We sell kits for school and club programming courses. We need a small wheeled robot that pupils program, drive and extend.

1. Volume: 50 a year.
2. Parts and materials: at most €100 per robot.
3. We are a small kit maker with filament printers (200 mm square bed). There is no money for moulds, and assembly is by one person with hand tools.
4. Ready to run, with its wiring, it fits a storage box 160 × 135 × 145 mm high and weighs at most 500 g.
5. It drives both ways at 150 mm/s or more on a level floor with fresh cells, and turns on the spot. Lessons use timed moves; distance need not be measured.
6. Hard indoor floors, 10 to 35 °C. The body stays 4 mm clear of the floor.
7. It carries our course controller, an Arduino Uno R3 (68.6 × 53.3 mm, standard 3.2 mm holes, 7 to 12 V, 50 mA). The USB socket stays reachable.
8. All 14 digital pins accept both a hobby servo plug and bare wire.
9. Leave a place on top for a later scanner on a standard servo: case 40.4 × 20 mm, 26.7 mm deep below its ears, holes on 48 × 10 mm.
10. Power comes from standard single cells that a pupil can take out and test one by one. A set lasts four hours of driving. A set put in backwards must not harm the electronics.
11. A stalled wheel must not reset the controller.
12. One control makes the wheels dead, even with USB plugged in.
13. It survives 50 N from a hand pressing a board home, 20 N from a screwdriver on any wire connection, and a 30 N sideways knock on a wheel rim or any other floor contact.

---

**What stands on the floor**

At the 500 g limit the robot weighs 4.9 N, so driving is easy. The harder demands are turning on the spot, the storage box and the scanner's place.

Four driven wheels would turn on the spot, but each extra servo weighs up to 60 g and each wheel 16 g. My estimate for two wheels and a passive foot is 475 g. Two more driven corners bring it to about 620 g, over the limit and dearer. So I take two driven wheels and a third foot.

A swivel castor kicks the nose sideways whenever the robot reverses, which spoils timed moves. I use a ball on a fixed cross axle instead. It rolls ahead and skids sideways in turns. With about a quarter of the weight on it, some 1.1 N, and friction of 0.3, the skid takes 0.33 N × 81.5 mm = 27 N·mm. Each tyre carries about 1.8 N and, at a friction of 0.8, grips with 1.4 N. Together they give 2 × 1.4 N × 55.8 mm = 156 N·mm, which is ample.

**Drive**

A gear motor needs a driver board. A continuous-rotation servo contains its driver and needs one controller pin. I ask for a steel output in ball bearings, as a knock on a wheel's rim would bend a nylon one for good. The standard size gives 50 rpm, 0.09 N·m steady and 0.26 N·m stalled at 6 V. On a 67 mm wheel, 50 rpm is π × 67 × 50/60 = 175 mm/s. Stall force is 0.26/0.0335 = 7.8 N per tyre, more than the whole robot weighs, so a tyre slips before its servo stalls on a clear floor. Timed moves are enough, so encoders stay out, which helps the cost.

I buy the wheels. The servo's 25-tooth spline is 5.9 mm across with teeth 0.3 mm deep, finer than a filament bead. A moulded hub pushes straight on, and an M3 screw holds it.

**Room between the servos**

The drive servos lie back to back on one axis, and the scanner's servo has to hang between them. Two cases 26.7 mm deep and one 20 mm wide need 73.4 mm. A body 80 mm wide leaves 3.3 mm on each side of the scanner. Over the wheels the robot is 119.2 mm wide.

The scanner opening is 41.5 × 20.7 mm, with four M3 clearance holes on 48 × 10 mm. The later servo is tilted in, lead first, and stands on its own 3 mm spacers. Its case then clears the battery holder below by 0.95 mm.

**One printed tray**

A flat plate with servo brackets means more pieces and more squaring-up. A tray carries everything in one piece: 133 × 80 mm, with 3 mm walls and a 3.3 mm deck. A mould for it at, say, €5,000 would put €100 on each of the first year's robots, the whole cost aim. So it is printed in PLA, which softens near 60 °C and so suits 35 °C, with the deck on the bed. The tray is open below and at the tail. Only the servo windows and other lying openings need supports.

For a 50 N press I count only the 53 mm of deck under the controller, less the 10 mm cable hole. Over the 74 mm between walls, the moment is 50 × 74/4 = 925 N·mm, the section 43 × 3.3²/6 = 78 mm³ and the stress about 12 MPa. At the edge of the cable hole it can double to 24 MPa; PLA bears about 50 along its layers.

Each servo enters its 41 × 20.7 mm window from outside. No spanner fits inside the wall, so each M3 lock nut lies in a hexagon pocket 5.7 mm across and 1.5 mm deep, and a screwdriver does the rest.

The ball is 29 mm in diameter and 28 mm over its flats, between lugs 29 mm apart. Each lug is 3.5 mm thick and 19 mm wide. A 30 N side knock at the ball's foot presses the lower edge of its flat on a lug, 9.8 mm below the solid filling that backs the lug: 294 N·mm on 19 × 3.5²/6 = 39 mm³ is 7.5 MPa, and printed PLA bears about 25 across its layers. An M4 screw is the axle. Its lock nut sits in a pocket and doesn't pinch the lugs.

**Two supplies**

The servos want 6 V and draw up to 1.8 A stalled; the controller wants at least 7 V. A shared pack would need a regulator and would sag when a wheel stalls. I separate them and share only ground.

Four AA cells feed the servos. Their flat holder is taped under the servo cases, 6.5 mm above the floor. A resettable fuse that holds 1.9 A sits at its plus rivet.

The controller gets 9 V from six cells in series on a board plugged on top of it. A 9 V block can't be tested cell by cell. Six AAA cells, 10.5 mm thick with 1.6 mm gaps, take 71 mm along a 65 mm board. AAAA cells at 9.6 mm pitch take 56 mm, and their clips, 45.3 mm over the end plates, just fit the 45.8 mm between the header sockets.

The slide switch is rated 0.1 A. That is enough for the logic but not for the servos. One pole therefore feeds the controller, and the other grounds the gate of a MOSFET that switches the servo supply. At "off" the wheels are dead whatever USB does, as long as that MOSFET is sound. A second MOSFET, turned round, blocks a reversed AA set; a diode does so for the AAAA set.

**The overhanging terminals**

The controller lies across the deck, its USB socket at the left, ahead of the wheel. Lengthwise it would take about 22 mm more length and gain nothing. It stands on four 6 mm acetal posts. Three are clamped. The fourth has no room for a nut beside the digital header, so it is tapped, and its screw stands up as a locating stud.

The top board, 29 × 69 mm, brings out the digital pins to a three-row servo header of 14 columns and to 18 screw terminals. It plugs into one row of headers and overhangs the nose. A 20 N push on a terminal, 21.2 mm outboard of that row, gives 424 N·mm. On eighteen 0.64 mm pins alone that is about 540 MPa, enough to bend them. So the battery board reaches out underneath, and a three-pin link 16.8 mm from the row takes 20 × 21.2/16.8 = 25 N in compression. The link also carries the switch's second pole.

**Leads and assembly**

No lead crosses a moving joint. The servo leads rise through the cable hole and loop over the stack to their plugs; the pack's wires come up through the scanner opening to a keyed, latching plug.

Order: locating post, ball, servos, leads up through the deck, posts and controller, battery board, terminal board, AA pack, wheels, plugs. Both boards pull off by hand. The AAAA cells lift out from above, most easily with the top board off, and the AA cells come out from below.

**Check against the brief**

- Volume and shop: met. The tray and ball fit the bed; the posts are turned and the two FR4 boards etched to order, without moulds.
- Cost: not costed. Printing, bought wheels, two servos and no encoders serve it.
- Box: met, at 139 × 119.2 × about 128 mm to the top of the lead loops.
- Mass: 475 g by estimate, with servos of 60 g; to be weighed.
- Speed: to be timed. The servos give 175 mm/s unloaded. Even 1 N of drag, 17 N·mm a wheel, costs only 17/260 = 6.5%, which leaves about 164. Turning on the spot: met.
- Floor clearance: met, 5 mm under the lugs.
- Controller and USB, digital pins, scanner place: met. The scanner's margin is thin: it needs its 3 mm spacers and a holder taped up flat, as only 0.95 mm is left between them. With a scanner fitted, the pack's wires move to the cable hole, and the servo leads, which loop over the place of its front ear, must be laid aside.
- Single cells: met, though AAAA cells are harder to find in shops.
- Four hours: to be tested. The servos need 0.3 A × 4 h = 1.2 Ah, and an alkaline AA holds about 2 Ah. The AAAA cells hold 600 mAh, 12 h at 50 mA; half of that, before they fall too low for the controller, is still 6 h.
- Reversed set, stalled wheel: to be tested on the first boards. The circuit provides for both, but its MOSFETs, diode and logic fuse aren't drawn.
- Stop: missed after a dead short, which can leave the wheels live at "off"; otherwise to be tested on the same boards.
- 50 N press: met in the deck, at 24 MPa of about 50; how far the plugged boards bend is to be tested.
- Knock on the ball: met, at 7.5 MPa of about 25 in the lug.
- Knock on a wheel rim: met in the servo's output; the wheel's hold on it is to be tested, and the printed wall that carries the servo is still to be worked out. The nut pockets leave that wall 1.5 mm thick, and a knock bends it across its layers; if it proves too weak, it must be made thicker. The knock puts 30 × 29.4 = 880 N·mm on the output. On a nylon one's 5.3 mm core, bored 2.5 mm, that would be 880/13.9 = 63 MPa, and nylon in room air yields at about 45. The steel one, bored 3 mm, gets 880/13.1 = 67 MPa, and even mild steel yields above 200. Such servos cost more, and two of them take 35 g more than nylon ones. Some draw more than 0.9 A each when stalled, in which case the fuse, holder and leads must be rated to match.
- 20 N on a terminal: to be tested. The rear header row must hold down about 9 N, and the outermost terminal lies 36 mm to one side of the link, so a push there also twists the top board on its header row. A push on an outer terminal also tips the robot, so the other hand must steady it. That hand would then be beside the blade, so the kit is to include a printed rest, not drawn yet, that stands on the table under both ends of the top board and takes the push. It is a U 78 mm high, slid in from ahead, with its arms 62 mm apart to clear the soldered terminals.

Other trade-offs: the pack hangs on tape. The servo plugs aren't keyed, though a turned plug doesn't reverse the supply, because that is the middle pin. Two nuts above the controller must be held by a gripper or an open spanner. A dead short on the servo supply can destroy its MOSFET before the fuse trips. That can burn a finger or leave the wheels live at "off", so both MOSFETs in this supply must bear the pack's full short-circuit current until the fuse trips, proved by a test. To choose them I still have to work out that current, the fuse's time to trip and the gate voltage that is left meanwhile.

**Not ready for pupils: shorts, screwdrivers, knocks and the choice of servo**

Five things hold up the release. MOSFETs that outlast a dead short aren't in the model that follows. The rest, a loose tool outside that model, has to be drawn and tried. The tray's wall at the servo screws needs its sum for a knock on a wheel. A make of servo has to be found that fits the same windows, turns at 50 rpm or more and keeps to 60 g and 0.9 A stalled. With its price, the cost must then be added up against €100.

design.py (build123d, millimetres) builds the pieces and their assembly, and ends with product, the parts list, where each made piece names the folder of its shop programs. Its other words: bodies: what moves as one, the first standing still; joins: how the copies of a body hold; joints: a tree, each at 0 in the pose drawn; flexible: thin and springy; rolls: how it runs on the floor; cables: drawn only; order: each copy with the way it comes from, and how far; show: about six seconds of the product at work; along: threaded on before the wire is fixed; yearly: how many are made in a year; spec: the ratings, loads, sizes and flows of such a product; drives: what moves each axis. Part 1 of 2:

FILE: design.py
"""A printed teaching robot on two servo-driven wheels and a ball. +x is toward the ball, +y is the left side."""
import math

from build123d import *


UP = (Align.CENTER, Align.CENTER, Align.MIN)
DOWN = (Align.CENTER, Align.CENTER, Align.MAX)
SIDES = (1, -1)  # left, right
LEAD_IN = 0.4
SPRING_PRESS = 0.1  # a jaw or spring is drawn so far into the cell that it presses on
CLEAR = {3: 3.4, 4: 4.5}  # ISO 273 clearance holes

# Wheel and tyre: a ready-made, moulded servo wheel with its rubber band
TYRE_D, TYRE_W, TYRE_ROUND = 67, 7.2, 1.8
RIM_D, RIM_W, RIM_WALL = 61, 7.6, 2.2
GROOVE_W, GROOVE_DEEP, BEAD_W = 3.6, 0.7, 3.2  # keep the tyre on the rim
WEB_FROM, WEB_TO = 1, 5
HUB_D, BOSS_D, BOSS_TO, RECESS_D = 11, 18, 6.5, 8
SLOTS, SLOT_R, SLOT_W, SLOT_ARC = 4, 19.5, 6.5, 55
WHEEL_POSE = {1: -68, -1: 59}
AXLE_Z = TYRE_D / 2

# Servo: standard size, 25-tooth spline. Its z = 0 is the underside of the ears.
SERVO_L, SERVO_W, SERVO_UP, SERVO_DOWN = 40.4, 20, 10, 26.7
SERVO_MID = -10  # middle of the case from the output's axis
SERVO_END = SERVO_MID + SERVO_L / 2
SERVO_SHOULDER, SERVO_SLOPE = 7.5, 6
SERVO_SEAMS = (-3, -22.5)
EAR_SPAN, EAR_W, EAR_T, EAR_HOLE, EAR_SLOT = 55.8, 18.5, 2.5, 4.4, 2.4
EAR_PITCH = (48, 10)
COLLAR_D, COLLAR_H = 14, 1.2
SPLINE_D, SPLINE_ROOT, SPLINE_TEETH, SPLINE_TOP, SPLINE_IN = 5.9, 5.3, 25, 15.5, 3.5
OUTPUT_FOOT, OUTPUT_THREAD = 6.5, 7.5
CASE_SCREW_PITCH, CASE_SCREW_D, CASE_SCREW_H = (35.4, 15), 3.4, 1.3
BOOT_L, BOOT_W, BOOT_T, BOOT_Z, BOOT_TAPER = 5, 4.2, 3, -22.5, 3  # the taper in degrees
TOP_LABEL, BOTTOM_LABEL, LABEL_DEEP = (-16.5, 11, 15), (-8, 22, 14), 0.2  # recesses: middle, length, width
EAR_HOLES = [(SERVO_MID + i * EAR_PITCH[0] / 2, j * EAR_PITCH[1] / 2) for i in SIDES for j in SIDES]

# Chassis
TAIL_X, KNEE_X, NOSE_X = -42, 53, 91
BODY_W, NOSE_W = 80, 36
WALL, DECK_T, BODY_H = 3, 3.3, 30.6
WINDOW_L, WINDOW_H = 41, 20.7  # standard servo; its lower face is printed on supports
NOTCH_W, NOTCH_TO = 4.6, 15.6  # lets the lead's boot pass, under the servo's ear
TRAP_FLATS, TRAP_DEEP = 5.7, 1.5  # a pocket inside the wall keeps each servo nut from turning, as no spanner has room there
UNDER_Z = AXLE_Z + WINDOW_H / 2
DECK_Z = UNDER_Z + DECK_T
SKIRT_Z = DECK_Z - BODY_H
BED_CHAMFER = 0.3
SCANNER_X, SCANNER_L = -10, 41.5  # a third standard servo, not fitted here, is tilted in, boot first; its own 3 mm spacers under the ears keep it off the AA holder
CABLE_HOLE, CABLE_HOLE_D = (34, 5), 10  # under the controller
LUG_R, LUG_T, SCALLOP_R = 9.5, 3.5, 6
POCKET_FLATS, POCKET_DEEP = 7.3, 1.8  # holds the axle's M4 nut in the left lug
FORK_FILL_X = 74.2  # from here on the room between lugs and facets is solid
GABLE_EAVES, GABLE_RIDGE = 26, 35
LUG_GAP = NOSE_W - 2 * LUG_T
WHEEL_Y = BODY_W / 2 + SPLINE_TOP - SPLINE_IN  # the wheel's inner face

# Ball
BALL_D = 29
BALL_PLAY, BALL_BORE = 0.5, 4.5  # a side, and on the M4 axle
BALL_X, BALL_Z = NOSE_X - LUG_R, BALL_D / 2

# Screws (ISO 7045: head diameter, height) and lock nuts (ISO 10511: across flats, hexagon, whole height)
PAN_HEAD = {3: (5.6, 2.4), 4: (8, 3.1)}
LOCK_NUT = {3: (5.5, 2.4, 4), 4: (7, 3.2, 5)}
SERVO_SCREW_L, POST_SCREW_L = 10, 16
AXLE_L, WHEEL_SCREW_D, WHEEL_SCREW_L = 40, 3, 8

# Boards. All three have their origin under the controller's power edge, on the robot's middle line.
UNO_X, UNO_Y = 20, 38
POST_D, POST_H, POST_CHAMFER = 6, 6, 0.3
POST_BORE, POST_THREAD = 3.2, 3  # three posts let their screws turn freely; the locating post is tapped M3
POST_TIP_D, POST_TAPER_L = 4.6, 2  # the locating post narrows toward the controller, beside the digital header's last soldered leg
PCB_T = 1.6


def uno(along, across):
    """A place of the Uno R3 standard (from the USB end, from the power edge) in the boards' coordinates."""
    return (across, UNO_Y - along)


UNO_EDGE, UNO_L, UNO_W, UNO_HOLE = 66.04, 68.58, 53.34, 3.2
UNO_TAIL = [(UNO_EDGE, 0), (UNO_EDGE, 2.54), (UNO_L, 5.08), (UNO_L, 37.85), (UNO_EDGE, 40.39), (UNO_EDGE, 51.82), (64.52, UNO_W)]
NUT_POSTS = [uno(66.04, 7.62), uno(66.04, 35.56)]
REVERSED_POST, LOCATING_POST = uno(13.97, 2.54), uno(15.24, 50.8)
STUD_POSTS = [*NUT_POSTS, LOCATING_POST]
POSTS = [*STUD_POSTS, REVERSED_POST]
USB_AT, USB_SIZE = uno(1.8, 38.1), (12, 16.2, 10.9)  # USB type B
JACK_AT, JACK_W, JACK_H, JACK_L, JACK_FRONT = uno(-1.8, 7.7), 9, 10.9, 12.8, 3.5  # 5.5 x 2.1 power jack
DIP_AT, DIP_L = uno(46.4, 16.4), 35.6
RESET_AT, CRYSTAL_AT, CAPS_AT = uno(6.4, 49), uno(19, 26.2), [uno(18.3, 9.1), uno(25.4, 9.1)]
ICSP = [(uno(64.9, 27.9), 3, 2), (uno(18.3, 46.2), 2, 3)]  # place, pins along x and y
UNO_CHIPS = [(uno(20.3, 34.5), (5, 5, 1)), (uno(7.6, 17.5), (6.5, 3.5, 1.6)), (uno(4.9, 26.4), (4.5, 3.2, 1)), (uno(22, 3), (2.6, 4.3, 2)), (uno(27, 18), (3, 3, 1)),
             (uno(9, 26), (3, 1.4, 1)), *[(uno(*at), (3.2, 1.6, 0.6)) for at in ((13, 36.3), (28, 38.8), (58, 33.3))]]
UNO_SPECK = (1.1, 2, 0.7)  # lamps, resistors and capacitors
UNO_SPECKS = [uno(along, across) for along, line in ((13, (29.5, 33.3, 39, 41.5)), (16.5, (29.5,)), (19.5, (29.5,)), (22.5, (29.5,)), (28, (26.8, 29.5, 31, 34, 36, 41.5, 44)), (41, (23, 25)), (58.5, (26.7, 29.7, 36))) for across in line]
SPARE_HOLES = [uno(along, across) for along in (18.6, 21.1) for across in (39.3, 41.8)]
JOINT_D, JOINT_H = 1.6, 1.4  # soldered legs under the controller

# Headers, 2.54 pitch
PITCH, PIN, PIN_HOLE = 2.54, 0.64, 1
CONTACT = 0.6  # a socket's contacts stand closer than the pin is wide
SOCKET_W, SOCKET_H, SOCKET_DEEP, STACK_TAIL = 2.5, 8.5, 6.4, 10.5
PIN_OUT, PIN_TAIL, BAR_H = 6, 3, 2.5
POWER_HEADER, ANALOG_HEADER = (uno(36.83, 2.54), 8), (uno(57.15, 2.54), 6)  # place, ways
LOW_HEADER, HIGH_HEADER = (uno(54.61, 50.8), 8), (uno(30.23, 50.8), 10)
UNO_HEADERS = [POWER_HEADER, ANALOG_HEADER, LOW_HEADER, HIGH_HEADER]
STOREY = SOCKET_H - SOCKET_DEEP + STACK_TAIL  # the USB shell all but touches the battery board, which has no copper there
UNO_Z = DECK_Z + POST_H
BATTERY_Z = UNO_Z + STOREY
TERMINAL_Z = BATTERY_Z + STOREY

# Battery board: six AAAA cells (LR8D425) in series
BATTERY_FROM = 3.5  # shorter than the controller at the USB end
AAAA_D, AAAA_L, AAAA_NUB = 8, 42, (3.2, 0.9)  # the middle of IEC 60086's 7.7 to 8.3 by 41.5 to 42.5
AAAA_X, AAAA_PITCH, AAAA_COUNT = UNO_W / 2, 9.6, 6
CLIP_SPAN = 44.8  # between the end plates of a cell's two clips
CLIP_T, CLIP_DIMPLE, CLIP_BASE_W, CLIP_PLATE = 0.25, 0.4, 4.4, 7
JAW_FROM, JAW_TO, JAW_WINDOW = 3.5, 11, (4.5, 2.8)
JAW_BORE, JAW_THROAT, JAW_LIP = 7.5, 6.8, (0.25, 0.7)  # free, so the thinnest cell spreads each jaw 0.1; the lips flare out and up
CLIP_COIL = (0.5, 3, 1.3, 3)  # conical spring at the minus end: wire, radius at foot and tip, turns; 2.2 N/mm, and it nests flat
COIL_FREE, COIL_FITTED = 5, CLIP_SPAN - CLIP_DIMPLE - AAAA_L  # it presses 4.7 N on the shortest cell and 6.9 N on the longest
CLIP_LEGS, CLIP_LEG_W, CLIP_LEG_L, CLIP_HOLE = (2, 9), 1, 2.8, 1.2
AAAA_Z = CLIP_T + AAAA_D / 2
AAAA_CELLS = [((k - (AAAA_COUNT - 1) / 2) * AAAA_PITCH, (-1) ** k) for k in range(AAAA_COUNT)]  # y, the way that plus points
SWITCH_AT = (AAAA_X, 31.2)  # behind the last cell
SWITCH_SIZE, SWITCH_LEVER, SWITCH_TRAVEL = (8.6, 4.4, 4.5), (2, 1.5, 4), 2
SWITCH_POLES, SWITCH_WAYS = (-1.25, 1.25), (-2, 0, 2)  # logic and drives; off, common and on
SWITCH_PIN_HOLE, SWITCH_PEGS, SWITCH_PEG_HOLE = 0.9, (-4.1, 4.1), 1.5
WING_X, WING_Y, WING_CORNER = 70.5, -6.5, 2  # the board reaches on under the terminal board, to the link

# Terminal board
TERMINAL_X, TERMINAL_Y = (48, 77), (-28, 41)
CHANNELS, CHANNEL_X, CHANNEL_Y = 14, 62.8, -2  # the servo header: D0 to D13; rows signal, supply, ground
LEFT_PIN, RIGHT_PIN = 9, 10
POLES, POLE_PITCH, POLE_HOLE = 9, 3.5, 1.2
BLOCK_X, BLOCK_Y, BLOCK_W, BLOCK_H = 72, 6, 7, 8.5
BLOCKS_AT = [(BLOCK_X, BLOCK_Y + way * POLES * POLE_PITCH / 2) for way in (-1, 1)]
CAGE_W, CAGE_FROM, CAGE_TO, CLAMP_SCREW_D = 2.6, 1, 5, 2.7
PLUG_H = 14
PLUG_Z = TERMINAL_Z + PCB_T + BAR_H
LINK_X, LINK_BESIDE, LINK_WAYS = 67.6, 7, 3  # beside channel D7: brings up the switch's second pole, and takes a push on plugs and terminals off the stacking pins

# The pack's connector: 3.0 mm wire-to-board (Micro-Fit pattern)
PACK_Y, PACK_PITCH = 19, 3
SHROUD_SIZE, PACK_BODY = (9.6, 4.4, 9.9), (6.9, 4.4, 7.4)
PACK_NOSE, PACK_KEY, PACK_PLAY = (5.6, 2.6, 6.6), 0.8, 0.1
BARB, BARB_Z, BARB_RAMP = 0.6, 6.5, 2
LATCH_W, LATCH_T, LATCH_ROOT = 3, 0.8, 4
PACK_PLUG_Z = TERMINAL_Z + PCB_T + SHROUD_SIZE[2]

# Servo supply: four AA cells (LR6) in a flat holder
AA_D, AA_L, AA_NUB = 14.3, 50.3, (5.1, 1.2)
HOLDER_X, HOLDER_L, HOLDER_W, HOLDER_H, HOLDER_WALL = -1, 58, 62, 16, 1.5
AA_PITCH, CRADLE_D, CRADLE_LIP, RIVET_D, RIVET_T = 15.1, 14.6, 0.35, 5, 0.5
AA_Z = HOLDER_WALL + AA_D / 2
AA_CELLS = [((k - 1.5) * AA_PITCH, (-1) ** k) for k in range(4)]  # y, the way that plus points
AA_PLUS = HOLDER_L / 2 - HOLDER_WALL - RIVET_T
AA_COIL = (0.7, 4.2, 2.5, 3)  # free, a spring is about 9 long; it is drawn pressed against its cell
AA_LINKS = [(-way, y + AA_PITCH / 2) for y, way in AA_CELLS[:-1]]  # from cell to cell: the end, y
RIB_WINDOW, SIDE_NOTCH = (2.5, 7), (18, 4)
FUSE_BODY, FUSE_TAB, FUSE_SLOPE = (11, 5.2, 1), (21, 4, 0.2), 35  # a strap on the pack's plus rivet
TAPE_SIZE, TAPE_Y = (36, 15, 1), 22.5
HOLDER_Z = AXLE_Z - SERVO_W / 2 - TAPE_SIZE[2]
WIRE_D = 1.2


def row(count, pitch=PITCH):
    return [(k - (count - 1) / 2) * pitch for k in range(count)]


def header_pins(header):
    """The pins of a header on a board, from -y to +y."""
    (x, y), ways = header
    return [(x, y + step) for step in row(ways)]


def clip_legs(y, way):
    return [(AAAA_X + way * (CLIP_SPAN / 2 - leg), y) for leg in CLIP_LEGS]


def channel_y(pin):
    return CHANNEL_Y + row(CHANNELS)[pin]


def plug_pins(y):
    return [(CHANNEL_X + step, y) for step in row(3)]


def pack_pins():
    return [(CHANNEL_X + step, PACK_Y) for step in row(2, PACK_PITCH)]


def switch_pins():
    """For each pole its off, common and on pins."""
    return [[(SWITCH_AT[0] + x, SWITCH_AT[1] + y) for x in SWITCH_WAYS] for y in SWITCH_POLES]


def block_pins(at):
    return [(at[0], at[1] + step) for step in row(POLES, POLE_PITCH)]


def spline_outline():
    steps = 2 * SPLINE_TEETH
    return [Vector((SPLINE_ROOT if k % 2 else SPLINE_D) / 2, 0).rotate(Axis.Z, 360 * k / steps) for k in range(steps)]


LINK = ((LINK_X, channel_y(LINK_BESIDE)), LINK_WAYS)
WING = [(UNO_W, WING_Y - WING_CORNER), (UNO_W + WING_CORNER, WING_Y), (WING_X - WING_CORNER, WING_Y), (WING_X, WING_Y + WING_CORNER), uno(BATTERY_FROM + WING_CORNER, WING_X), uno(BATTERY_FROM, WING_X - WING_CORNER)]
BATTERY_OUTLINE = [*(uno(*p) for p in [(BATTERY_FROM, 0), *UNO_TAIL]), *WING]
TERMINAL_OUTLINE = [(TERMINAL_X[i], TERMINAL_Y[j]) for i, j in ((0, 0), (1, 0), (1, 1), (0, 1))]


# Pieces that are made

def make_chassis():
    half, nose = BODY_W / 2, NOSE_W / 2
    facet = math.atan2(half - nose, NOSE_X - KNEE_X)
    knee_in = KNEE_X - WALL * math.tan(facet / 2)
    nose_in = half - WALL - (FORK_FILL_X - knee_in) * math.tan(facet)
    with BuildPart() as chassis:
        with BuildSketch(Plane.XY.offset(SKIRT_Z)):
            Polygon((TAIL_X, -half), (KNEE_X, -half), (NOSE_X, -nose), (NOSE_X, nose), (KNEE_X, half), (TAIL_X, half), align=None)
        extrude(amount=BODY_H)
        chamfer(chassis.edges().group_by(Axis.Z)[-1], BED_CHAMFER)
        with BuildSketch(Plane.XY.offset(SKIRT_Z)):  # the tray is open below and at the tail
            Polygon((TAIL_X, WALL - half), (knee_in, WALL - half), (FORK_FILL_X, -nose_in), (FORK_FILL_X, nose_in), (knee_in, half - WALL), (TAIL_X, half - WALL), align=None)
        extrude(amount=UNDER_Z - SKIRT_Z, mode=Mode.SUBTRACT)
        with BuildSketch(Plane.XZ):  # the block of the ball's fork
            with Locations((BALL_X, BALL_Z)):
                Circle(LUG_R)
                Rectangle(2 * LUG_R, UNDER_Z - BALL_Z, align=(Align.CENTER, Align.MIN))
        extrude(amount=nose, both=True)
        with BuildSketch(Plane.YZ.offset(BALL_X)):  # gabled room for the ball
            Polygon((-LUG_GAP / 2, 0), (LUG_GAP / 2, 0), (LUG_GAP / 2, GABLE_EAVES), (0, GABLE_RIDGE), (-LUG_GAP / 2, GABLE_EAVES), align=None)
        extrude(amount=LUG_R, both=True, mode=Mode.SUBTRACT)
        for side in SIDES:
            with Locations(Location((BALL_X, side * nose, BALL_Z), (-90 * side, 0, 0))):
                Cylinder(SCALLOP_R, half - nose, align=UP, mode=Mode.SUBTRACT)  # room for the axle's head and nut
                CounterSinkHole(CLEAR[4] / 2, CLEAR[4] / 2 + LEAD_IN, LUG_T, 90)
            with BuildSketch(Plane(servo_place(side))):
                with Locations((SERVO_MID, 0)):
                    Rectangle(WINDOW_L, WINDOW_H)
            extrude(amount=-WALL, mode=Mode.SUBTRACT)
            mouth = chassis.edges(Select.LAST).filter_by_position(Axis.Y, side * half - 0.01, side * half + 0.01)
            chamfer(mouth, LEAD_IN)
            with Locations(servo_place(side)):
                Box(NOTCH_TO, NOTCH_W, WALL, align=(Align.MIN, Align.CENTER, Align.MAX), mode=Mode.SUBTRACT)
                with Locations(*EAR_HOLES):
                    Cylinder(CLEAR[3] / 2, WALL, align=DOWN, mode=Mode.SUBTRACT)
            with BuildSketch(Plane(servo_place(side)).offset(-WALL)):  # nut pockets, open toward the window
                with Locations(*EAR_HOLES):
                    RegularPolygon(TRAP_FLATS / 2, 6, major_radius=False, rotation=30)
                with Locations(*[(SERVO_MID, y) for y in row(2, EAR_PITCH[1])]):
                    Rectangle(EAR_PITCH[0], TRAP_FLATS * math.tan(math.radians(30)))
            extrude(amount=TRAP_DEEP, mode=Mode.SUBTRACT)
        with BuildSketch(Plane.XZ.offset(-nose)):
            with Locations((BALL_X, BALL_Z)):
                RegularPolygon(POCKET_FLATS / 2, 6, major_radius=False)
        extrude(amount=POCKET_DEEP, mode=Mode.SUBTRACT)
        with BuildSketch(Plane.XY.offset(DECK_Z)):
            with Locations((SCANNER_X, 0)):  # standard servo; only the pack's wires pass here
                Rectangle(SCANNER_L, WINDOW_H)
            with Locations(CABLE_HOLE):
                Circle(CABLE_HOLE_D / 2)
        extrude(amount=-DECK_T, mode=Mode.SUBTRACT)
        levels = chassis.edges(Select.LAST).group_by(Axis.Z)
        chamfer(levels[0] + levels[-1], LEAD_IN)
        with BuildSketch(Plane.XY.offset(DECK_Z)):
            with Locations((SCANNER_X, 0)):
                with GridLocations(*EAR_PITCH, 2, 2):
                    Circle(CLEAR[3] / 2)
            with Locations(*[(UNO_X + x, y) for x, y in POSTS]):  # Uno R3 hole pattern
                Circle(CLEAR[3] / 2)
        extrude(amount=-DECK_T, mode=Mode.SUBTRACT)
    return chassis.part


def make_ball():
    flat = LUG_GAP / 2 - BALL_PLAY
    with BuildPart() as ball:
        Sphere(BALL_D / 2)
        Box(BALL_D + 1, BALL_D + 1, 2 * flat, mode=Mode.INTERSECT)
        with Locations((0, 0, flat), Location((0, 0, -flat), (180, 0, 0))):
            CounterSinkHole(BALL_BORE / 2, BALL_BORE / 2 + LEAD_IN, flat, 90)
    return ball.part


def bored_post(bore, tip_d=POST_D - 2 * POST_CHAMFER, taper_l=POST_CHAMFER):
    with BuildPart() as post:
        Cone(tip_d / 2, POST_D / 2, taper_l, align=UP)
        extrude(post.faces().sort_by(Axis.Z)[-1], amount=POST_H - taper_l)
        chamfer(post.edges().group_by(Axis.Z)[-1], POST_CHAMFER)
        with Locations((0, 0, POST_H)):  # the screw enters here
            CounterSinkHole(bore / 2, bore / 2 + POST_CHAMFER, POST_H, 90)
    return post.part


def make_post():
    return bored_post(POST_BORE)


def make_locating_post():
    return bored_post(POST_THREAD, POST_TIP_D, POST_TAPER_L)


def bare_board(outline, holes):
    with BuildPart() as board:
        with BuildSketch():
            with BuildLine():
                Polyline(*outline, close=True)
            make_face()
            for d, places in holes:
                with Locations(*places):
                    Circle(d / 2, mode=Mode.SUBTRACT)
        extrude(amount=PCB_T, dir=(0, 0, 1))
    return board.part


def make_battery_board():
    x, y = SWITCH_AT
    return bare_board(BATTERY_OUTLINE, [
        (PIN_HOLE, [p for header in (*UNO_HEADERS, LINK) for p in header_pins(header)]),
        (CLIP_HOLE, [p for cell_y, _ in AAAA_CELLS for way in SIDES for p in clip_legs(cell_y, way)]),
        (SWITCH_PIN_HOLE, [p for pole in switch_pins() for p in pole]),
        (SWITCH_PEG_HOLE, [(x + step, y) for step in SWITCH_PEGS])])


def make_terminal_board():
    return bare_board(TERMINAL_OUTLINE, [
        (PIN_HOLE, header_pins(LOW_HEADER) + header_pins(HIGH_HEADER) + header_pins(LINK) + pack_pins()),
        (PIN_HOLE, [p for pin in range(CHANNELS) for p in plug_pins(channel_y(pin))]),
        (POLE_HOLE, [p for at in BLOCKS_AT for p in block_pins(at)])])


# Bought: fasteners

def cross_recess(span, deep):
    with BuildPart() as recess:
        Box(span, span / 4, deep, align=DOWN)
        Box(span / 4, span, deep, align=DOWN)
        Cone(span / 6, span / 2, deep, align=DOWN, mode=Mode.INTERSECT)
    return recess.part


def make_screw(d, length):
    head_d, head_h = PAN_HEAD[d]
    recess = cross_recess(0.6 * head_d, 0.65 * head_h)
    with BuildPart() as screw:
        Cylinder(head_d / 2, head_h, align=UP)
        fillet(screw.edges().group_by(Axis.Z)[-1], 0.45 * head_h)
        Cylinder(d / 2, length, align=DOWN)
        chamfer(screw.edges().group_by(Axis.Z)[0], 0.12 * d)
        with Locations((0, 0, head_h)):
            add(recess, mode=Mode.SUBTRACT)
    return screw.part


def make_lock_nut(d):
    flats, hexagon, high = LOCK_NUT[d]
    with BuildPart() as nut:
        with BuildSketch():
            RegularPolygon(flats / 2, 6, major_radius=False)
        extrude(amount=hexagon)
        Cylinder(0.475 * flats, high, align=UP)
        fillet(nut.edges().group_by(Axis.Z)[-1], 0.15 * d)
        Hole(d / 2)
    return nut.part


# Bought: the servo

def make_servo_case():
    far = SERVO_END - SERVO_L
    with BuildPart() as case:
        with BuildSketch(Plane.XY.offset(-SERVO_DOWN)):
            with Locations((SERVO_MID, 0)):
                RectangleRounded(SERVO_L, SERVO_W, 1.2)
        extrude(amount=SERVO_DOWN + SERVO_SHOULDER)
        chamfer(case.edges().group_by(Axis.Z)[0], 0.5)
        with BuildSketch(Plane.XY.offset(SERVO_SHOULDER)):  # the gear cover slopes down at the motor's end
            with Locations((SERVO_MID, 0)):
                RectangleRounded(SERVO_L - 1, SERVO_W - 0.6, 1.2)
        with BuildSketch(Plane.XY.offset(SERVO_UP)):
            with Locations((SERVO_MID + SERVO_SLOPE / 2, 0)):
                RectangleRounded(SERVO_L - SERVO_SLOPE - 2, SERVO_W - 2.4, 1.2)
        loft(ruled=True)
        for z in SERVO_SEAMS:  # between top, middle and bottom
            with BuildSketch(Plane.XY.offset(z)):
                with Locations((SERVO_MID, 0)):
                    Rectangle(SERVO_L + 1, SERVO_W + 1)
                    RectangleRounded(SERVO_L - 0.5, SERVO_W - 0.5, 1, mode=Mode.SUBTRACT)
            extrude(amount=-0.25, mode=Mode.SUBTRACT)
        with BuildSketch():  # slotted ears
            with Locations((SERVO_MID, 0)):
                RectangleRounded(EAR_SPAN, EAR_W, 1.5)
            with Locations(*EAR_HOLES):
                Circle(EAR_HOLE / 2, mode=Mode.SUBTRACT)
            with Locations(*[(x + math.copysign(EAR_HOLE / 2, x), y) for x, y in EAR_HOLES]):
                Rectangle(EAR_HOLE, EAR_SLOT, mode=Mode.SUBTRACT)
        extrude(amount=EAR_T)
        with BuildSketch(Plane.XZ):  # a gusset on each ear
            Polygon((far - 6, EAR_T), (SERVO_END + 6, EAR_T), (SERVO_END, EAR_T + 2), (far, EAR_T + 2), align=None)
        extrude(amount=0.6, both=True)
        with Locations((0, 0, SERVO_UP)):
            Cone(COLLAR_D / 2, COLLAR_D / 2 - 0.6, COLLAR_H, align=UP)
            with Locations((-COLLAR_D / 2, 0)):
                Cylinder(3, COLLAR_H / 2, align=UP)  # seat of the gear pin
        with Locations((0, 0, OUTPUT_FOOT)):  # the output's bearing
            Cylinder(SPLINE_D / 2 + 0.05, SERVO_UP, align=UP, mode=Mode.SUBTRACT)
        with Locations((SERVO_MID, 0, -SERVO_DOWN)):
            with GridLocations(*CASE_SCREW_PITCH, 2, 2):
                Cylinder(CASE_SCREW_D / 2 + 0.1, CASE_SCREW_H, align=UP, mode=Mode.SUBTRACT)
        for (x, length, width), z in ((TOP_LABEL, SERVO_UP), (BOTTOM_LABEL, -SERVO_DOWN)):
            with Locations((x, 0, z)):
                Box(length, width, 2 * LABEL_DEEP, mode=Mode.SUBTRACT)
        with BuildSketch(Plane.YZ.offset(SERVO_END - 1)):  # the lead's boot
            with Locations((0, BOOT_Z)):
                Rectangle(BOOT_W, BOOT_T)
        extrude(amount=BOOT_L + 1, taper=BOOT_TAPER)
        with Locations(Location((SERVO_END, 0, BOOT_Z), (0, 90, 0))):
            with Locations((-10, 0)):
                Hole(1.5, 4)  # reaches the trimmer that sets the stop point
    return case.part


def make_servo_case_screws():
    recess = cross_recess(0.65 * CASE_SCREW_D, 0.7 * CASE_SCREW_H)
    with BuildPart() as screws:
        with Locations(Location((SERVO_MID, 0, -SERVO_DOWN), (180, 0, 0))):
            with GridLocations(*CASE_SCREW_PITCH, 2, 2):
                Cylinder(CASE_SCREW_D / 2, CASE_SCREW_H, align=DOWN)
                add(recess, mode=Mode.SUBTRACT)
    return screws.part


def make_servo_output():
    with BuildPart() as output:
        with Locations((0, 0, OUTPUT_FOOT)):
            Cylinder(SPLINE_D / 2, SERVO_UP + COLLAR_H - OUTPUT_FOOT, align=UP)
        with BuildSketch(Plane.XY.offset(SERVO_UP + COLLAR_H)):
            Polygon(*spline_outline(), align=None)
        extrude(amount=SPLINE_TOP - SERVO_UP - COLLAR_H)
        with Locations((0, 0, SPLINE_TOP)):
            Hole(WHEEL_SCREW_D / 2, OUTPUT_THREAD)
    return output.part


# Bought: the wheel

def make_wheel():
    rim, inside, floor = RIM_D / 2, RIM_D / 2 - RIM_WALL, RIM_D / 2 - GROOVE_DEEP
    low, high = (RIM_W - GROOVE_W) / 2, (RIM_W + GROOVE_W) / 2
    with BuildPart() as wheel:
        with BuildSketch(Plane.XZ) as profile:
            Polygon((0, 0), (HUB_D / 2, 0), (HUB_D / 2, WEB_FROM), (inside, WEB_FROM), (inside, 0), (rim, 0), (rim, low), (floor, low), (floor, high), (rim, high), (rim, RIM_W),
                    (inside, RIM_W), (inside, WEB_TO), (BOSS_D / 2, WEB_TO), (BOSS_D / 2, BOSS_TO), (RECESS_D / 2, BOSS_TO), (RECESS_D / 2, WEB_TO), (0, WEB_TO), align=None)
            chamfer([v for v in profile.vertices() if v.X > rim - 0.01 and not 0.01 < v.Y < RIM_W - 0.01], LEAD_IN)
            fillet([v for v in profile.vertices() if HUB_D / 2 - 0.01 < v.X < inside + 0.01 and WEB_FROM - 0.01 < v.Y < BOSS_TO + 0.01], LEAD_IN)
        revolve(axis=Axis.Z)
        with BuildSketch():
            with BuildLine(mode=Mode.PRIVATE) as middle:
                CenterArc((0, 0), SLOT_R, -SLOT_ARC / 2, SLOT_ARC)
            with PolarLocations(0, SLOTS):
                SlotArc(middle.edge(), SLOT_W)
        extrude(amount=RIM_W, mode=Mode.SUBTRACT)
        with BuildSketch():  # 25-tooth servo spline, moulded to a push fit
            Polygon(*spline_outline(), align=None)
        extrude(amount=SPLINE_IN, mode=Mode.SUBTRACT)
        Cone(SPLINE_D / 2 + LEAD_IN, SPLINE_D / 2 - LEAD_IN, 2 * LEAD_IN, align=UP, mode=Mode.SUBTRACT)
        Hole(CLEAR[WHEEL_SCREW_D] / 2)  # for the screw into the servo's output
    return wheel.part


def make_tyre():
    bore = RIM_D / 2
    with BuildPart() as tyre:  # as it sits, stretched on
        with BuildSketch(Plane.XZ) as section:
            with Locations((bore, 0)):
                Rectangle(TYRE_D / 2 - bore, TYRE_W, align=(Align.MIN, Align.CENTER))
                Rectangle(GROOVE_DEEP, BEAD_W, align=(Align.MAX, Align.CENTER))  # bead
            fillet(section.vertices().group_by(Axis.X)[-1], TYRE_ROUND)
            fillet(section.vertices().group_by(Axis.X)[0], 0.5)
        revolve(axis=Axis.Z)
    return tyre.part


# Bought: headers, terminals, plugs, switch

def make_socket_strip(ways, deep=SOCKET_H):
    with BuildPart() as strip:
        Box(SOCKET_W, ways * PITCH, SOCKET_H, align=UP)
        with Locations(*[(0, y, SOCKET_H) for y in row(ways)]):
            Box(CONTACT, CONTACT, deep, align=DOWN, mode=Mode.SUBTRACT)
            Box(2 * PIN, 2 * PIN, 2 * LEAD_IN, align=DOWN, mode=Mode.SUBTRACT)
    return strip.part


def make_socket_pins(ways, tail=STACK_TAIL, entering=SOCKET_DEEP):
    with BuildPart() as pins:
        with Locations(*[(0, y, -tail) for y in row(ways)]):  # each reaches up into the strip, to the pin that plugs in
            Box(PIN, PIN, tail + SOCKET_H - entering, align=UP)
    return pins.part


def make_header_pins(rows, columns, pitch=PITCH):
    with BuildPart() as pins:
        with Locations((0, 0, -PIN_TAIL)):
            with GridLocations(pitch, pitch, rows, columns):
                Box(PIN, PIN, PIN_TAIL + BAR_H + PIN_OUT, align=UP)
    return pins.part


def make_header_bar(rows, columns):
    with BuildPart() as bar:
        with BuildSketch():
            Rectangle(rows * PITCH, columns * PITCH)
            with GridLocations(PITCH, PITCH, rows, columns):
                Rectangle(PIN, PIN, mode=Mode.SUBTRACT)
        extrude(amount=BAR_H)
    return bar.part


def keyed_nose(play=0):
    with BuildSketch() as nose:
        Rectangle(PACK_NOSE[0] + 2 * play, PACK_NOSE[1] + 2 * play)
        chamfer(nose.vertices().group_by(Axis.Y)[0], PACK_KEY)
    return nose.sketch


def make_pack_shroud():
    face, top = SHROUD_SIZE[1] / 2, SHROUD_SIZE[2]
    mouth = Pos(0, 0, top) * keyed_nose(PACK_PLAY)
    with BuildPart() as shroud:
        Box(*SHROUD_SIZE, align=UP)
        extrude(mouth, amount=PACK_NOSE[2] + PACK_PLAY, dir=(0, 0, -1), mode=Mode.SUBTRACT)
        chamfer(shroud.faces().sort_by(Axis.Z)[-1].inner_wires()[0].edges(), LEAD_IN)
        with GridLocations(PACK_PITCH, 1, 2, 1):
            Box(PIN, PIN, top, align=UP, mode=Mode.SUBTRACT)
        with BuildSketch(Plane.YZ):  # the barb for the plug's latch
            Polygon((face, BARB_Z), (face + BARB, BARB_Z), (face, BARB_Z + BARB_RAMP), align=None)
        extrude(amount=LATCH_W / 2, both=True)
    return shroud.part


def make_pack_plug():
    """Its z = 0 lies on the shroud's rim. A thumb on the latch's upper end lifts the hook."""
    face, top, nose = PACK_BODY[1] / 2, PACK_BODY[2], keyed_nose()
    inner, hook = face + BARB + PACK_PLAY, BARB_Z - SHROUD_SIZE[2] - PACK_PLAY
    with BuildPart() as plug:
        Box(*PACK_BODY, align=UP)
        extrude(nose, amount=PACK_NOSE[2], dir=(0, 0, -1))
        with BuildSketch(Plane.YZ):
            Polygon((face, LATCH_ROOT), (inner, LATCH_ROOT), (inner, hook), (face + PACK_PLAY, hook), (inner, hook - BARB_RAMP), (inner + LATCH_T, hook - BARB_RAMP),
                    (inner + LATCH_T, top), (inner, top), (inner, LATCH_ROOT + LATCH_T), (face, LATCH_ROOT + LATCH_T), align=None)
        extrude(amount=LATCH_W / 2, both=True)
        with GridLocations(PACK_PITCH, 1, 2, 1):
            with Locations((0, 0, -PACK_NOSE[2])):
                Box(CONTACT, CONTACT, SOCKET_DEEP, align=UP, mode=Mode.SUBTRACT)
                Box(2 * PIN, 2 * PIN, LEAD_IN, align=UP, mode=Mode.SUBTRACT)
            with Locations((0, 0, top)):
                Box(2, 2, 1, align=DOWN, mode=Mode.SUBTRACT)  # the wires' mouths
    return plug.part


def make_plug():
    """Three-way servo plug: signal, supply, ground."""
    with BuildPart() as plug:
        Box(3 * PITCH, SOCKET_W, PLUG_H, align=UP)
        chamfer(plug.edges().filter_by(Axis.Z).group_by(Axis.Y)[-1], 0.6)
        with GridLocations(PITCH, PITCH, 3, 1):
            Box(CONTACT, CONTACT, SOCKET_DEEP, align=UP, mode=Mode.SUBTRACT)
            Box(2 * PIN, 2 * PIN, LEAD_IN, align=UP, mode=Mode.SUBTRACT)
            with Locations((0, 0, PLUG_H)):
                Box(1.6, 1.6, 1, align=DOWN, mode=Mode.SUBTRACT)  # the wires' mouths
            with Locations((0, -SOCKET_W / 2, PLUG_H / 2)):
                Box(1.4, 0.6, 2.5, mode=Mode.SUBTRACT)  # latch windows
    return plug.part


def make_terminal_housing():
    half = BLOCK_W / 2
    with BuildPart() as housing:  # the wires enter from +x
        with BuildSketch(Plane.XZ):
            Polygon((-half, 0), (half, 0), (half, CAGE_TO), (half - 1.3, BLOCK_H), (1.3 - half, BLOCK_H), (-half, CAGE_TO - 1), align=None)
        extrude(amount=POLES * POLE_PITCH / 2, both=True)
        with GridLocations(1, POLE_PITCH, 1, POLES):
            with Locations((-2, 0, CAGE_FROM)):
                Box(BLOCK_W, CAGE_W, CAGE_TO - CAGE_FROM, align=(Align.MIN, Align.CENTER, Align.MIN), mode=Mode.SUBTRACT)
            with Locations((0, 0, CAGE_TO)):
                Cylinder(CLAMP_SCREW_D / 2 + 0.05, BLOCK_H, align=UP, mode=Mode.SUBTRACT)
            Cylinder(0.45, CAGE_FROM, align=UP, mode=Mode.SUBTRACT)
    return housing.part


def make_terminal_clamps():
    with BuildPart() as clamp:
        with Locations((0, 0, CAGE_FROM)):
            Box(4, CAGE_W, CAGE_TO - CAGE_FROM, align=UP)
        with Locations((0, 0, (CAGE_FROM + CAGE_TO) / 2)):
            Box(4, CAGE_W - 0.8, 2.4, mode=Mode.SUBTRACT)
        with Locations((0, 0, CAGE_TO)):
            Cylinder(CLAMP_SCREW_D / 2, 2.4, align=UP)
            with Locations((0, 0, 2.4)):
                Box(CLAMP_SCREW_D, 0.5, 1.2, mode=Mode.SUBTRACT)
        with Locations((0, 0, CAGE_FROM)):
            Cylinder(0.45, CAGE_FROM + PIN_TAIL, align=DOWN)
    with BuildPart() as clamps:
        with GridLocations(1, POLE_PITCH, 1, POLES):
            add(clamp.part)
    return clamps.part


def make_switch_body():
    with BuildPart() as body:
        Box(*SWITCH_SIZE, align=UP)
        with Locations((0, 0, SWITCH_SIZE[2])):
            Box(SWITCH_LEVER[0] + SWITCH_TRAVEL, SWITCH_LEVER[1] + 0.2, 1, align=DOWN, mode=Mode.SUBTRACT)
        with Locations(*[(x, y) for x in SWITCH_WAYS for y in SWITCH_POLES]):
            Box(0.6, 0.4, PIN_TAIL, align=DOWN)
        with Locations(*[(x, 0) for x in SWITCH_PEGS]):
            Box(0.3, 1.1, PIN_TAIL, align=DOWN)
    return body.part


def make_switch_lever():
    with BuildPart() as lever:  # at its "off" end
        with Locations((-SWITCH_TRAVEL / 2, 0, SWITCH_SIZE[2] - 0.95)):
            Box(*SWITCH_LEVER[:2], SWITCH_LEVER[2] + 0.95, align=UP)
    return lever.part


# Bought: the controller. Its parts stand on the board's top, z = PCB_T.

def make_controller_board():
    return bare_board([uno(*p) for p in [(0, 0), *UNO_TAIL, (0, UNO_W)]], [(UNO_HOLE, POSTS), (PIN_HOLE, SPARE_HOLES)])


def make_controller_sockets():
    strips = [(at, make_socket_strip(ways, SOCKET_DEEP)) for at, ways in UNO_HEADERS]
    with BuildPart() as sockets:
        for at, strip in strips:
            with Locations((*at, PCB_T)):
                add(strip)
    return sockets.part


def make_controller_chips():
    with BuildPart() as chips:
        with Locations((*DIP_AT, PCB_T)):  # the processor in its socket
            Box(4 * PITCH, DIP_L, 4, align=UP)
            Box(6.8, DIP_L - 1, 7.8, align=UP)
        for at, size in UNO_CHIPS:
            with Locations((*at, PCB_T)):
                Box(*size, align=UP)
        for at, nx, ny in ICSP:
            with Locations((*at, PCB_T)):
                Box(nx * PITCH, ny * PITCH, PITCH, align=UP)
        with Locations((*JACK_AT, PCB_T)):
            Box(JACK_W, JACK_FRONT, JACK_H, align=(Align.CENTER, Align.MAX, Align.MIN))
            Box(JACK_W - 1, JACK_L, 6.5, align=(Align.CENTER, Align.MAX, Align.MIN))
            with Locations(Location((0, 0, 6.5), (90, 0, 0))):
                Cylinder((JACK_W - 1) / 2, JACK_L, align=UP)
                Cylinder(3.15, 9.5, align=UP, mode=Mode.SUBTRACT)
                Cylinder(1, 9.5, align=UP)
    return chips.part


def make_controller_metalwork():
    button = make_controller_button()
    with BuildPart() as metal:
        with Locations((*USB_AT, PCB_T)):
            Box(*USB_SIZE, align=UP)
        with BuildSketch(Plane.XZ.offset(-USB_AT[1] - USB_SIZE[1] / 2)) as mouth:
            with Locations((USB_AT[0], PCB_T + USB_SIZE[2] / 2)):
                Rectangle(8.5, 7.8)
                chamfer(mouth.vertices().group_by(Axis.Y)[-1], 1.4)
                Rectangle(5.6, 3.2, mode=Mode.SUBTRACT)
        extrude(amount=9, mode=Mode.SUBTRACT)
        with BuildSketch(Plane.XY.offset(PCB_T)):
            with Locations(CRYSTAL_AT):
                SlotOverall(11, 4.5, rotation=90)
            with Locations(RESET_AT):
                Rectangle(6, 6)
        extrude(amount=3.4)
        with Locations((*RESET_AT, PCB_T)):
            add(button, mode=Mode.SUBTRACT)
        with Locations(*[(*at, PCB_T) for at in CAPS_AT]):
            Cylinder(3.15, 5.6, align=UP)
        for at, nx, ny in ICSP:
            with Locations((*at, PCB_T + PITCH)):
                with GridLocations(PITCH, PITCH, nx, ny):
                    Box(PIN, PIN, PIN_OUT, align=UP)
        with Locations((*DIP_AT, PCB_T + 4)):  # the processor's legs
            with GridLocations(7.2, PITCH, 2, 14):
                Box(0.4, 1.3, 2.2, align=UP)
        with Locations(*[(*at, PCB_T) for at in UNO_SPECKS]):
            Box(*UNO_SPECK, align=UP)
        with Locations((USB_AT[0], USB_AT[1] + USB_SIZE[1] / 2, PCB_T)):  # the seam of the USB shell
            Box(0.3, 2 * USB_SIZE[1], 0.6, mode=Mode.SUBTRACT)
        legs = [*(p for header in UNO_HEADERS for p in header_pins(header)), *((USB_AT[0] + x, USB_AT[1] - 2) for x in row(2, USB_SIZE[0]))]
        with Locations(*[Location(at, (180, 0, 0)) for at in legs]):
            Cone(JOINT_D / 2, PIN / 2, JOINT_H, align=UP)
    return metal.part


def make_controller_button():
    with BuildPart() as button:  # reset
        Cylinder(2.3, 2.8, align=UP)
        Cylinder(1.6, 4.8, align=UP)
    return button.part


# Bought: cells and their holders

def make_cell(d, length, nub):
    with BuildPart() as cell:
        Cylinder(d / 2, length - nub[1], align=UP)
        chamfer(cell.edges().filter_by(GeomType.CIRCLE), 0.4)
        Cylinder(nub[0] / 2, length, align=UP)
    return cell.part


def conical_spring(wire, foot, tip, turns, length):
    """Its wire's middle rises from z = 0 to length."""
    steps = 8 * turns
    coil = Spline(*[Vector(foot + (tip - foot) * k / steps, 0, length * k / steps).rotate(Axis.Z, 45 * k) for k in range(steps + 1)])
    with BuildPart() as spring:
        with BuildSketch(Plane(coil @ 0, z_dir=coil % 0)):
            Circle(wire / 2)
        sweep(path=coil)
    return spring.part


def clip_with(contact):
    """The end plate's inner face lies at x = 0 and the cell toward -x; the jaws are drawn as the cell spreads them."""
    grip = AAAA_D / 2 - SPRING_PRESS
    throat = grip - (JAW_BORE - JAW_THROAT) / 2
    throat_z = AAAA_Z + math.sqrt(grip ** 2 - throat ** 2)
    flare, lip_z = JAW_LIP[0], throat_z + JAW_LIP[1]
    with BuildPart() as clip:
        with BuildSketch(Plane.YZ.offset(-JAW_TO)):
            with Locations((0, AAAA_Z)):
                Circle(grip + CLIP_T)
                Circle(grip, mode=Mode.SUBTRACT)
            Rectangle(2 * AAAA_D, throat_z, align=(Align.CENTER, Align.MIN), mode=Mode.INTERSECT)
            Polygon((throat, throat_z), (throat + CLIP_T, throat_z), (throat + flare + CLIP_T, lip_z), (throat + flare, lip_z), align=None)
            mirror(about=Plane.YZ)
        extrude(amount=JAW_TO - JAW_FROM)
        with Locations((-(JAW_FROM + JAW_TO) / 2, 0, AAAA_Z)):
            Box(JAW_WINDOW[0], 2 * AAAA_D, JAW_WINDOW[1], mode=Mode.SUBTRACT)
        Box(JAW_TO, CLIP_BASE_W, CLIP_T, align=(Align.MAX, Align.CENTER, Align.MIN))
        with BuildSketch(Plane.YZ):  # the end plate
            Rectangle(CLIP_BASE_W, AAAA_Z, align=(Align.CENTER, Align.MIN))
            with Locations((0, AAAA_Z)):
                RectangleRounded(CLIP_PLATE, CLIP_PLATE, 2)
        extrude(amount=CLIP_T)
        with Locations(Location((0, 0, AAAA_Z), (0, -90, 0))):
            add(contact)
        with Locations(*[(-leg, 0) for leg in CLIP_LEGS]):
            Box(CLIP_LEG_W, CLIP_T, CLIP_LEG_L, align=DOWN)
    return clip.part


def make_cell_clip():
    """For the plus end."""
    with BuildPart() as dimple:
        Cone(1.5, 0.8, CLIP_DIMPLE, align=UP)
    return clip_with(dimple.part)


def make_cell_spring_clip():
    """For the minus end; the spring is drawn as the cell presses it."""
    wire = CLIP_COIL[0]
    return clip_with(Pos(0, 0, wire / 5) * conical_spring(*CLIP_COIL, COIL_FITTED + SPRING_PRESS - wire / 5 - wire / 2))


def make_holder_tray():
    room = HOLDER_L - 2 * HOLDER_WALL
    with BuildPart() as tray:
        Box(HOLDER_L, HOLDER_W, HOLDER_H, align=UP)
        fillet(tray.edges().filter_by(Axis.X).group_by(Axis.Z)[-1], 4)
        fillet(tray.edges().filter_by(Axis.X).group_by(Axis.Z)[0], 1)
        with BuildSketch(Plane.YZ):  # a cradle for each cell, whose lips close over it
            with Locations(*[(y, AA_Z) for y, _ in AA_CELLS]):
                with Locations((0, (CRADLE_D - AA_D) / 2)):
                    Circle(CRADLE_D / 2)
                Rectangle(AA_D - 2 * CRADLE_LIP, HOLDER_H, align=(Align.CENTER, Align.MIN))
        extrude(amount=room / 2, both=True, mode=Mode.SUBTRACT)
        with Locations((0, 0, AA_Z - 2)):  # the ribs are low in the middle, for fingers
            Box(room - 14, 3 * AA_PITCH, HOLDER_H, align=UP, mode=Mode.SUBTRACT)
        with Locations((0, 0, AA_Z + 3)):
            Box(room, HOLDER_W, HOLDER_H, align=UP, mode=Mode.SUBTRACT)
        with Locations((0, 0, AA_Z + 3 - SIDE_NOTCH[1])):  # a notch in each side, for a fingertip
            Box(SIDE_NOTCH[0], HOLDER_W, HOLDER_H, align=UP, mode=Mode.SUBTRACT)
        with Locations(*[(end * room / 2, y, AA_Z) for end, y in AA_LINKS]):  # a window where a link passes a rib
            Box(2 * HOLDER_WALL, *RIB_WINDOW, mode=Mode.SUBTRACT)
        with Locations(*[Location((0, y, AA_Z), (0, 90, 0)) for y, _ in AA_CELLS]):
            Cylinder(RIVET_D / 4, HOLDER_L, mode=Mode.SUBTRACT)
    return tray.part


def make_holder_contacts():
    coil = conical_spring(*AA_COIL, 2 * AA_PLUS - AA_L + SPRING_PRESS)
    with BuildPart() as spring:
        add(coil)
        Box(AA_COIL[1] + AA_COIL[0], 1, 2 * RIVET_T, align=(Align.MIN, Align.CENTER, Align.CENTER))  # its tail, under the rivet
    with BuildPart() as rivet:  # its z = 0 is the inner face, and z points through the wall
        Cylinder(RIVET_D / 4, HOLDER_WALL + 2 * RIVET_T, align=UP)
        with Locations((0, 0, 0), (0, 0, RIVET_T + HOLDER_WALL)):
            Cylinder(RIVET_D / 2, RIVET_T, align=UP)
        with Locations((0, 0, HOLDER_WALL + 2 * RIVET_T)):
            Hole(RIVET_D / 6, HOLDER_WALL)
    with BuildPart() as contacts:
        with Locations(*[Location((end * AA_PLUS, y, AA_Z), (0, 90 * end, 0)) for y, _ in AA_CELLS for end in SIDES]):
            add(rivet.part)
        with Locations(*[Location((-way * AA_PLUS, y, AA_Z), (0, 90 * way, 0)) for y, way in AA_CELLS]):
            add(spring.part)
        with Locations(*[(end * (AA_PLUS + RIVET_T / 2), y, AA_Z) for end, y in AA_LINKS]):
            Box(RIVET_T, AA_PITCH - RIVET_D + 1, 1)
    return contacts.part


def make_pack_fuse():
    """The middle of the tab that is soldered to the rivet lies at the origin; the red wire is soldered to the other, in a sleeve."""
    with BuildPart() as fuse:
        with Locations((FUSE_TAB[0] / 2 - FUSE_TAB[1] / 2, 0)):
            Box(*FUSE_TAB, align=UP)
            Box(*FUSE_BODY, align=UP)
    return fuse.part


def make_tape():
    with BuildPart() as tape:
        Box(*TAPE_SIZE, align=UP)
    return tape.part


# Places

def servo_place(side):
    return Location((0, side * BODY_W / 2, AXLE_Z), (-90 * side, 0, 0))


def output_place(side, z=0):
    return servo_place(side) * Location((0, 0, z), (0, 0, WHEEL_POSE[side]))


def on_board(level, at=(0, 0), z=PCB_T, turn=(0, 0, 0)):
    return Location((UNO_X + at[0], at[1], level + z), turn)


FLIP = (180, 0, 0)
HUB_Z = SPLINE_TOP - SPLINE_IN
HOLDER_PLACE = Location((HOLDER_X, 0, HOLDER_Z), FLIP)
PLUGS_Y = [channel_y(LEFT_PIN), channel_y(RIGHT_PIN)]
PLUS_RIVET, MINUS_RIVET = [(HOLDER_X + HOLDER_L / 2 + RIVET_T, -AA_CELLS[cell][0], HOLDER_Z - AA_Z) for cell in (0, -1)]
FUSE_PLANE = Plane(PLUS_RIVET, x_dir=Vector(0, -1, 0).rotate(Axis.X, -FUSE_SLOPE), z_dir=(1, 0, 0))
FUSE_END = FUSE_PLANE.from_local_coords((FUSE_TAB[0] - FUSE_TAB[1] / 2, 0, FUSE_TAB[2] / 2))


# Leads

def wire(colour, points, start, end=(0, 0, -1)):
    """One wire through points; between its ends it heads midway between the way from the point before and the way to the one after."""
    points = [Vector(p) for p in points]
    ways = [Vector(start), *(((b - a).normalized() + (c - b).normalized()).normalized() for a, b, c in zip(points, points[1:], points[2:])), Vector(end)]
    return {"d": WIRE_D, "finish": colour + " pvc", "through": [["frame", [round(v, 2) for v in p], [round(v, 3) for v in way]] for p, way in zip(points, ways)]}


def plug_mouth(y, way):
    return (UNO_X + CHANNEL_X + way * PITCH, y, PLUG_Z + PLUG_H - 1)


def servo_lead(side, route, y):
    """The flat lead: route lists its middle and the way from its red wire to its black one."""
    boot = ((SERVO_END + BOOT_L, side * (BODY_W / 2 + BOOT_Z), AXLE_Z), route[0][1])
    return [wire(colour, [*(Vector(p) + Vector(across).normalized() * WIRE_D * k for p, across in [boot, *route]), plug_mouth(y, k)], (1, 0, 0))
            for k, colour in ((-1, "white"), (0, "red"), (1, "black"))]


def pack_lead(colour, start, heading, route, pin):
    return wire(colour, [start, *route, (UNO_X + pin[0], pin[1], PACK_PLUG_Z + PACK_BODY[2] - 1)], heading)

FLAT = (0, -1, 0)
LEFT_ROUTE = [((23, 17, 33.5), (0, -0.3, 1)), ((30, 13.5, 34), (-0.4, -1, 1)), ((35.5, 9, 37.5), (-0.3, -1, 0.2)), ((36.5, 7.2, 43), FLAT), ((33.5, 7.2, 48), FLAT), ((27.5, 7.2, 49.8), FLAT), ((17, 7, 49.5), FLAT), ((11.5, 8.5, 54.5), FLAT), ((13.5, 10, 62), FLAT), ((16.5, 10, 68), FLAT),
              ((18, 10, 77), FLAT), ((22, 9.5, 88), FLAT), ((28.5, 9.5, 102), FLAT), ((34.5, 9, 115), FLAT), ((43, 8, 124), FLAT), ((55, 7, 127), FLAT), ((66, 6, 122), (1, -2, 1)), ((76, 4.5, 111), (2, -1, 1.5)), ((82, 4.4, 101), (1, 0, 0.2))]
RIGHT_ROUTE = [((23, -16, 33), (0, -0.2, -1)), ((30, -9, 32), (0.7, -0.5, -1)), ((35.5, -0.5, 35.5), (0.6, -1, 0.2)), ((36.5, 2.8, 42.5), FLAT), ((33.5, 2.5, 48), FLAT), ((27.5, -0.5, 49.8), (0.5, -1, 0)), ((21.5, -5.5, 49.5), (0.5, -1, 0)), ((14.5, -7.5, 51), FLAT), ((12, -4.5, 57), (0, -1, 0.6)), ((12.5, 0, 63), (0, -1, 0.5)),
               ((13.5, 3.5, 72), FLAT), ((15.3, 4.5, 83), FLAT), ((21, 5, 94.5), FLAT), ((30, 5, 105.5), FLAT), ((42, 5, 112.5), FLAT), ((56, 6, 114), FLAT), ((70, 8, 110.5), (0.3, -1, 1)), ((80.5, 7.5, 102.5), (1, 0, 0.7))]
PACK_RED = [(25, 2.8, 27.3), (10, 2, 28), (-16, 2, 29), (-23, 2, 36), (-19, 2, 44), (-11, 3, 48), (-2, 6, 51.5), (9, 14, 51), (15.5, 18, 53.5), (17, 18.5, 61), (17.5, 18.5, 73), (22.5, 19, 86),
            (33, 19.5, 92), (42, 20, 95), (46, 20, 102), (52.5, 20, 107.5), (63, 20, 108), (73.5, 19.5, 105.5), (80, 19, 100.5)]
PACK_BLACK = [(35, -18, 15), (35.5, -9, 20), (28, -3, 27), (10, -2, 28), (-14, -2, 28), (-22, -1.5, 34), (-18, -0.5, 42), (-8, 2, 46), (3, 6.5, 49), (12, 13.5, 49.5), (17, 16.5, 53.5), (17.5, 17, 61), (18, 17, 73), (24, 17.5, 85.5),
              (33, 18, 92), (42, 18.5, 95), (45.5, 18.5, 102.5), (52, 18.5, 108.5), (63, 18.5, 109.5), (75, 18.5, 106.5), (82.8, 19, 101)]


if __name__ == "__main__":
    wheel, tyre, post, plug, tape = make_wheel(), make_tyre(), make_post(), make_plug(), make_tape()
    clip, spring_clip = make_cell_clip(), make_cell_spring_clip()
    servo_case, servo_screws, servo_output = make_servo_case(), make_servo_case_screws(), make_servo_output()
    servo_screw, post_screw, wheel_screw, nut = make_screw(3, SERVO_SCREW_L), make_screw(3, POST_SCREW_L), make_screw(WHEEL_SCREW_D, WHEEL_SCREW_L), make_lock_nut(3)
    strip = {ways: make_socket_strip(ways) for ways in (6, 8, 10)}
    pins = {ways: make_socket_pins(ways) for ways in (6, 8, 10)}
    housing, clamps = make_terminal_housing(), make_terminal_clamps()
    aa, aaaa = make_cell(AA_D, AA_L, AA_NUB), make_cell(AAAA_D, AAAA_L, AAAA_NUB)
    assembly = Compound(children=[
        Location() * make_chassis(),  # Chassis-1
        Location((BALL_X, 0, BALL_Z), (90, 0, 0)) * make_ball(),  # Ball-1
        Location((BALL_X, -NOSE_W / 2, BALL_Z), (90, 0, 0)) * make_screw(4, AXLE_L),  # Axle screw-1
        Location((BALL_X, NOSE_W / 2 - POCKET_DEEP, BALL_Z), (-90, 0, 0)) * make_lock_nut(4),  # Axle nut-1
        *[servo_place(side) * servo_case for side in SIDES],  # Servo case
        *[servo_place(side) * servo_screws for side in SIDES],  # Servo case screws
        *[output_place(side) * servo_output for side in SIDES],  # Servo output
        *[servo_place(side) * Location((x, y, EAR_T)) * servo_screw for side in SIDES for x, y in EAR_HOLES],  # Servo screw
        *[servo_place(side) * Location((x, y, TRAP_DEEP - WALL), (180, 0, 30)) * nut for side in SIDES for x, y in EAR_HOLES],  # Servo nut
        *[output_place(side, HUB_Z) * wheel for side in SIDES],  # Wheel
        *[output_place(side, HUB_Z + RIM_W / 2) * tyre for side in SIDES],  # Tyre
        *[output_place(side, HUB_Z + WEB_TO) * wheel_screw for side in SIDES],  # Wheel screw
        *[on_board(UNO_Z, at, 0, FLIP) * post for at in NUT_POSTS],  # Post
        on_board(DECK_Z, REVERSED_POST, 0) * post,  # Post-3
        on_board(UNO_Z, LOCATING_POST, 0, FLIP) * make_locating_post(),  # Locating post-1
        *[on_board(UNDER_Z, at, 0, FLIP) * post_screw for at in STUD_POSTS],  # Post screw
        on_board(UNO_Z, REVERSED_POST) * post_screw,  # Post screw-4
        *[on_board(UNO_Z, at) * nut for at in NUT_POSTS],  # Post nut
        on_board(UNDER_Z, REVERSED_POST, 0, FLIP) * nut,  # Post nut-3
        on_board(UNO_Z, z=0) * make_controller_board(),  # Controller board-1
        on_board(UNO_Z, z=0) * make_controller_sockets(),  # Controller sockets-1
        on_board(UNO_Z, z=0) * make_controller_chips(),  # Controller chips-1
        on_board(UNO_Z, z=0) * make_controller_metalwork(),  # Controller metalwork-1
        on_board(UNO_Z, RESET_AT) * make_controller_button(),  # Controller reset-1
        on_board(BATTERY_Z, z=0) * make_battery_board(),  # Battery board-1
        on_board(BATTERY_Z, ANALOG_HEADER[0]) * strip[6],  # Header 6 strip-1
        on_board(BATTERY_Z, ANALOG_HEADER[0]) * pins[6],  # Header 6 pins-1
        *[on_board(BATTERY_Z, at) * strip[8] for at, _ in (POWER_HEADER, LOW_HEADER)],  # Header 8 strip
        *[on_board(BATTERY_Z, at) * pins[8] for at, _ in (POWER_HEADER, LOW_HEADER)],  # Header 8 pins
        on_board(BATTERY_Z, HIGH_HEADER[0]) * strip[10],  # Header 10 strip-1
        on_board(BATTERY_Z, HIGH_HEADER[0]) * pins[10],  # Header 10 pins-1
        on_board(BATTERY_Z, LINK[0]) * make_socket_strip(LINK_WAYS),  # Link socket strip-1
        on_board(BATTERY_Z, LINK[0]) * make_socket_pins(LINK_WAYS, PIN_TAIL, PIN_OUT),  # Link socket pins-1
        *[on_board(BATTERY_Z, (AAAA_X + way * CLIP_SPAN / 2, y), turn=(0, 0, 90 - 90 * way)) * clip for y, way in AAAA_CELLS],  # Cell clip
        *[on_board(BATTERY_Z, (AAAA_X - way * CLIP_SPAN / 2, y), turn=(0, 0, 90 + 90 * way)) * spring_clip for y, way in AAAA_CELLS],  # Cell spring clip
        *[on_board(BATTERY_Z, (AAAA_X - way * (CLIP_SPAN / 2 - COIL_FITTED), y), PCB_T + AAAA_Z, (0, 90 * way, 0)) * aaaa for y, way in AAAA_CELLS],  # AAAA cell
        on_board(BATTERY_Z, SWITCH_AT) * make_switch_body(),  # Switch body-1
        on_board(BATTERY_Z, SWITCH_AT) * make_switch_lever(),  # Switch lever-1
        on_board(TERMINAL_Z, z=0) * make_terminal_board(),  # Terminal board-1
        on_board(TERMINAL_Z, LOW_HEADER[0]) * strip[8],  # Green header 8 strip-1
        on_board(TERMINAL_Z, LOW_HEADER[0]) * pins[8],  # Green header 8 pins-1
        on_board(TERMINAL_Z, HIGH_HEADER[0]) * strip[10],  # Green header 10 strip-1
        on_board(TERMINAL_Z, HIGH_HEADER[0]) * pins[10],  # Green header 10 pins-1
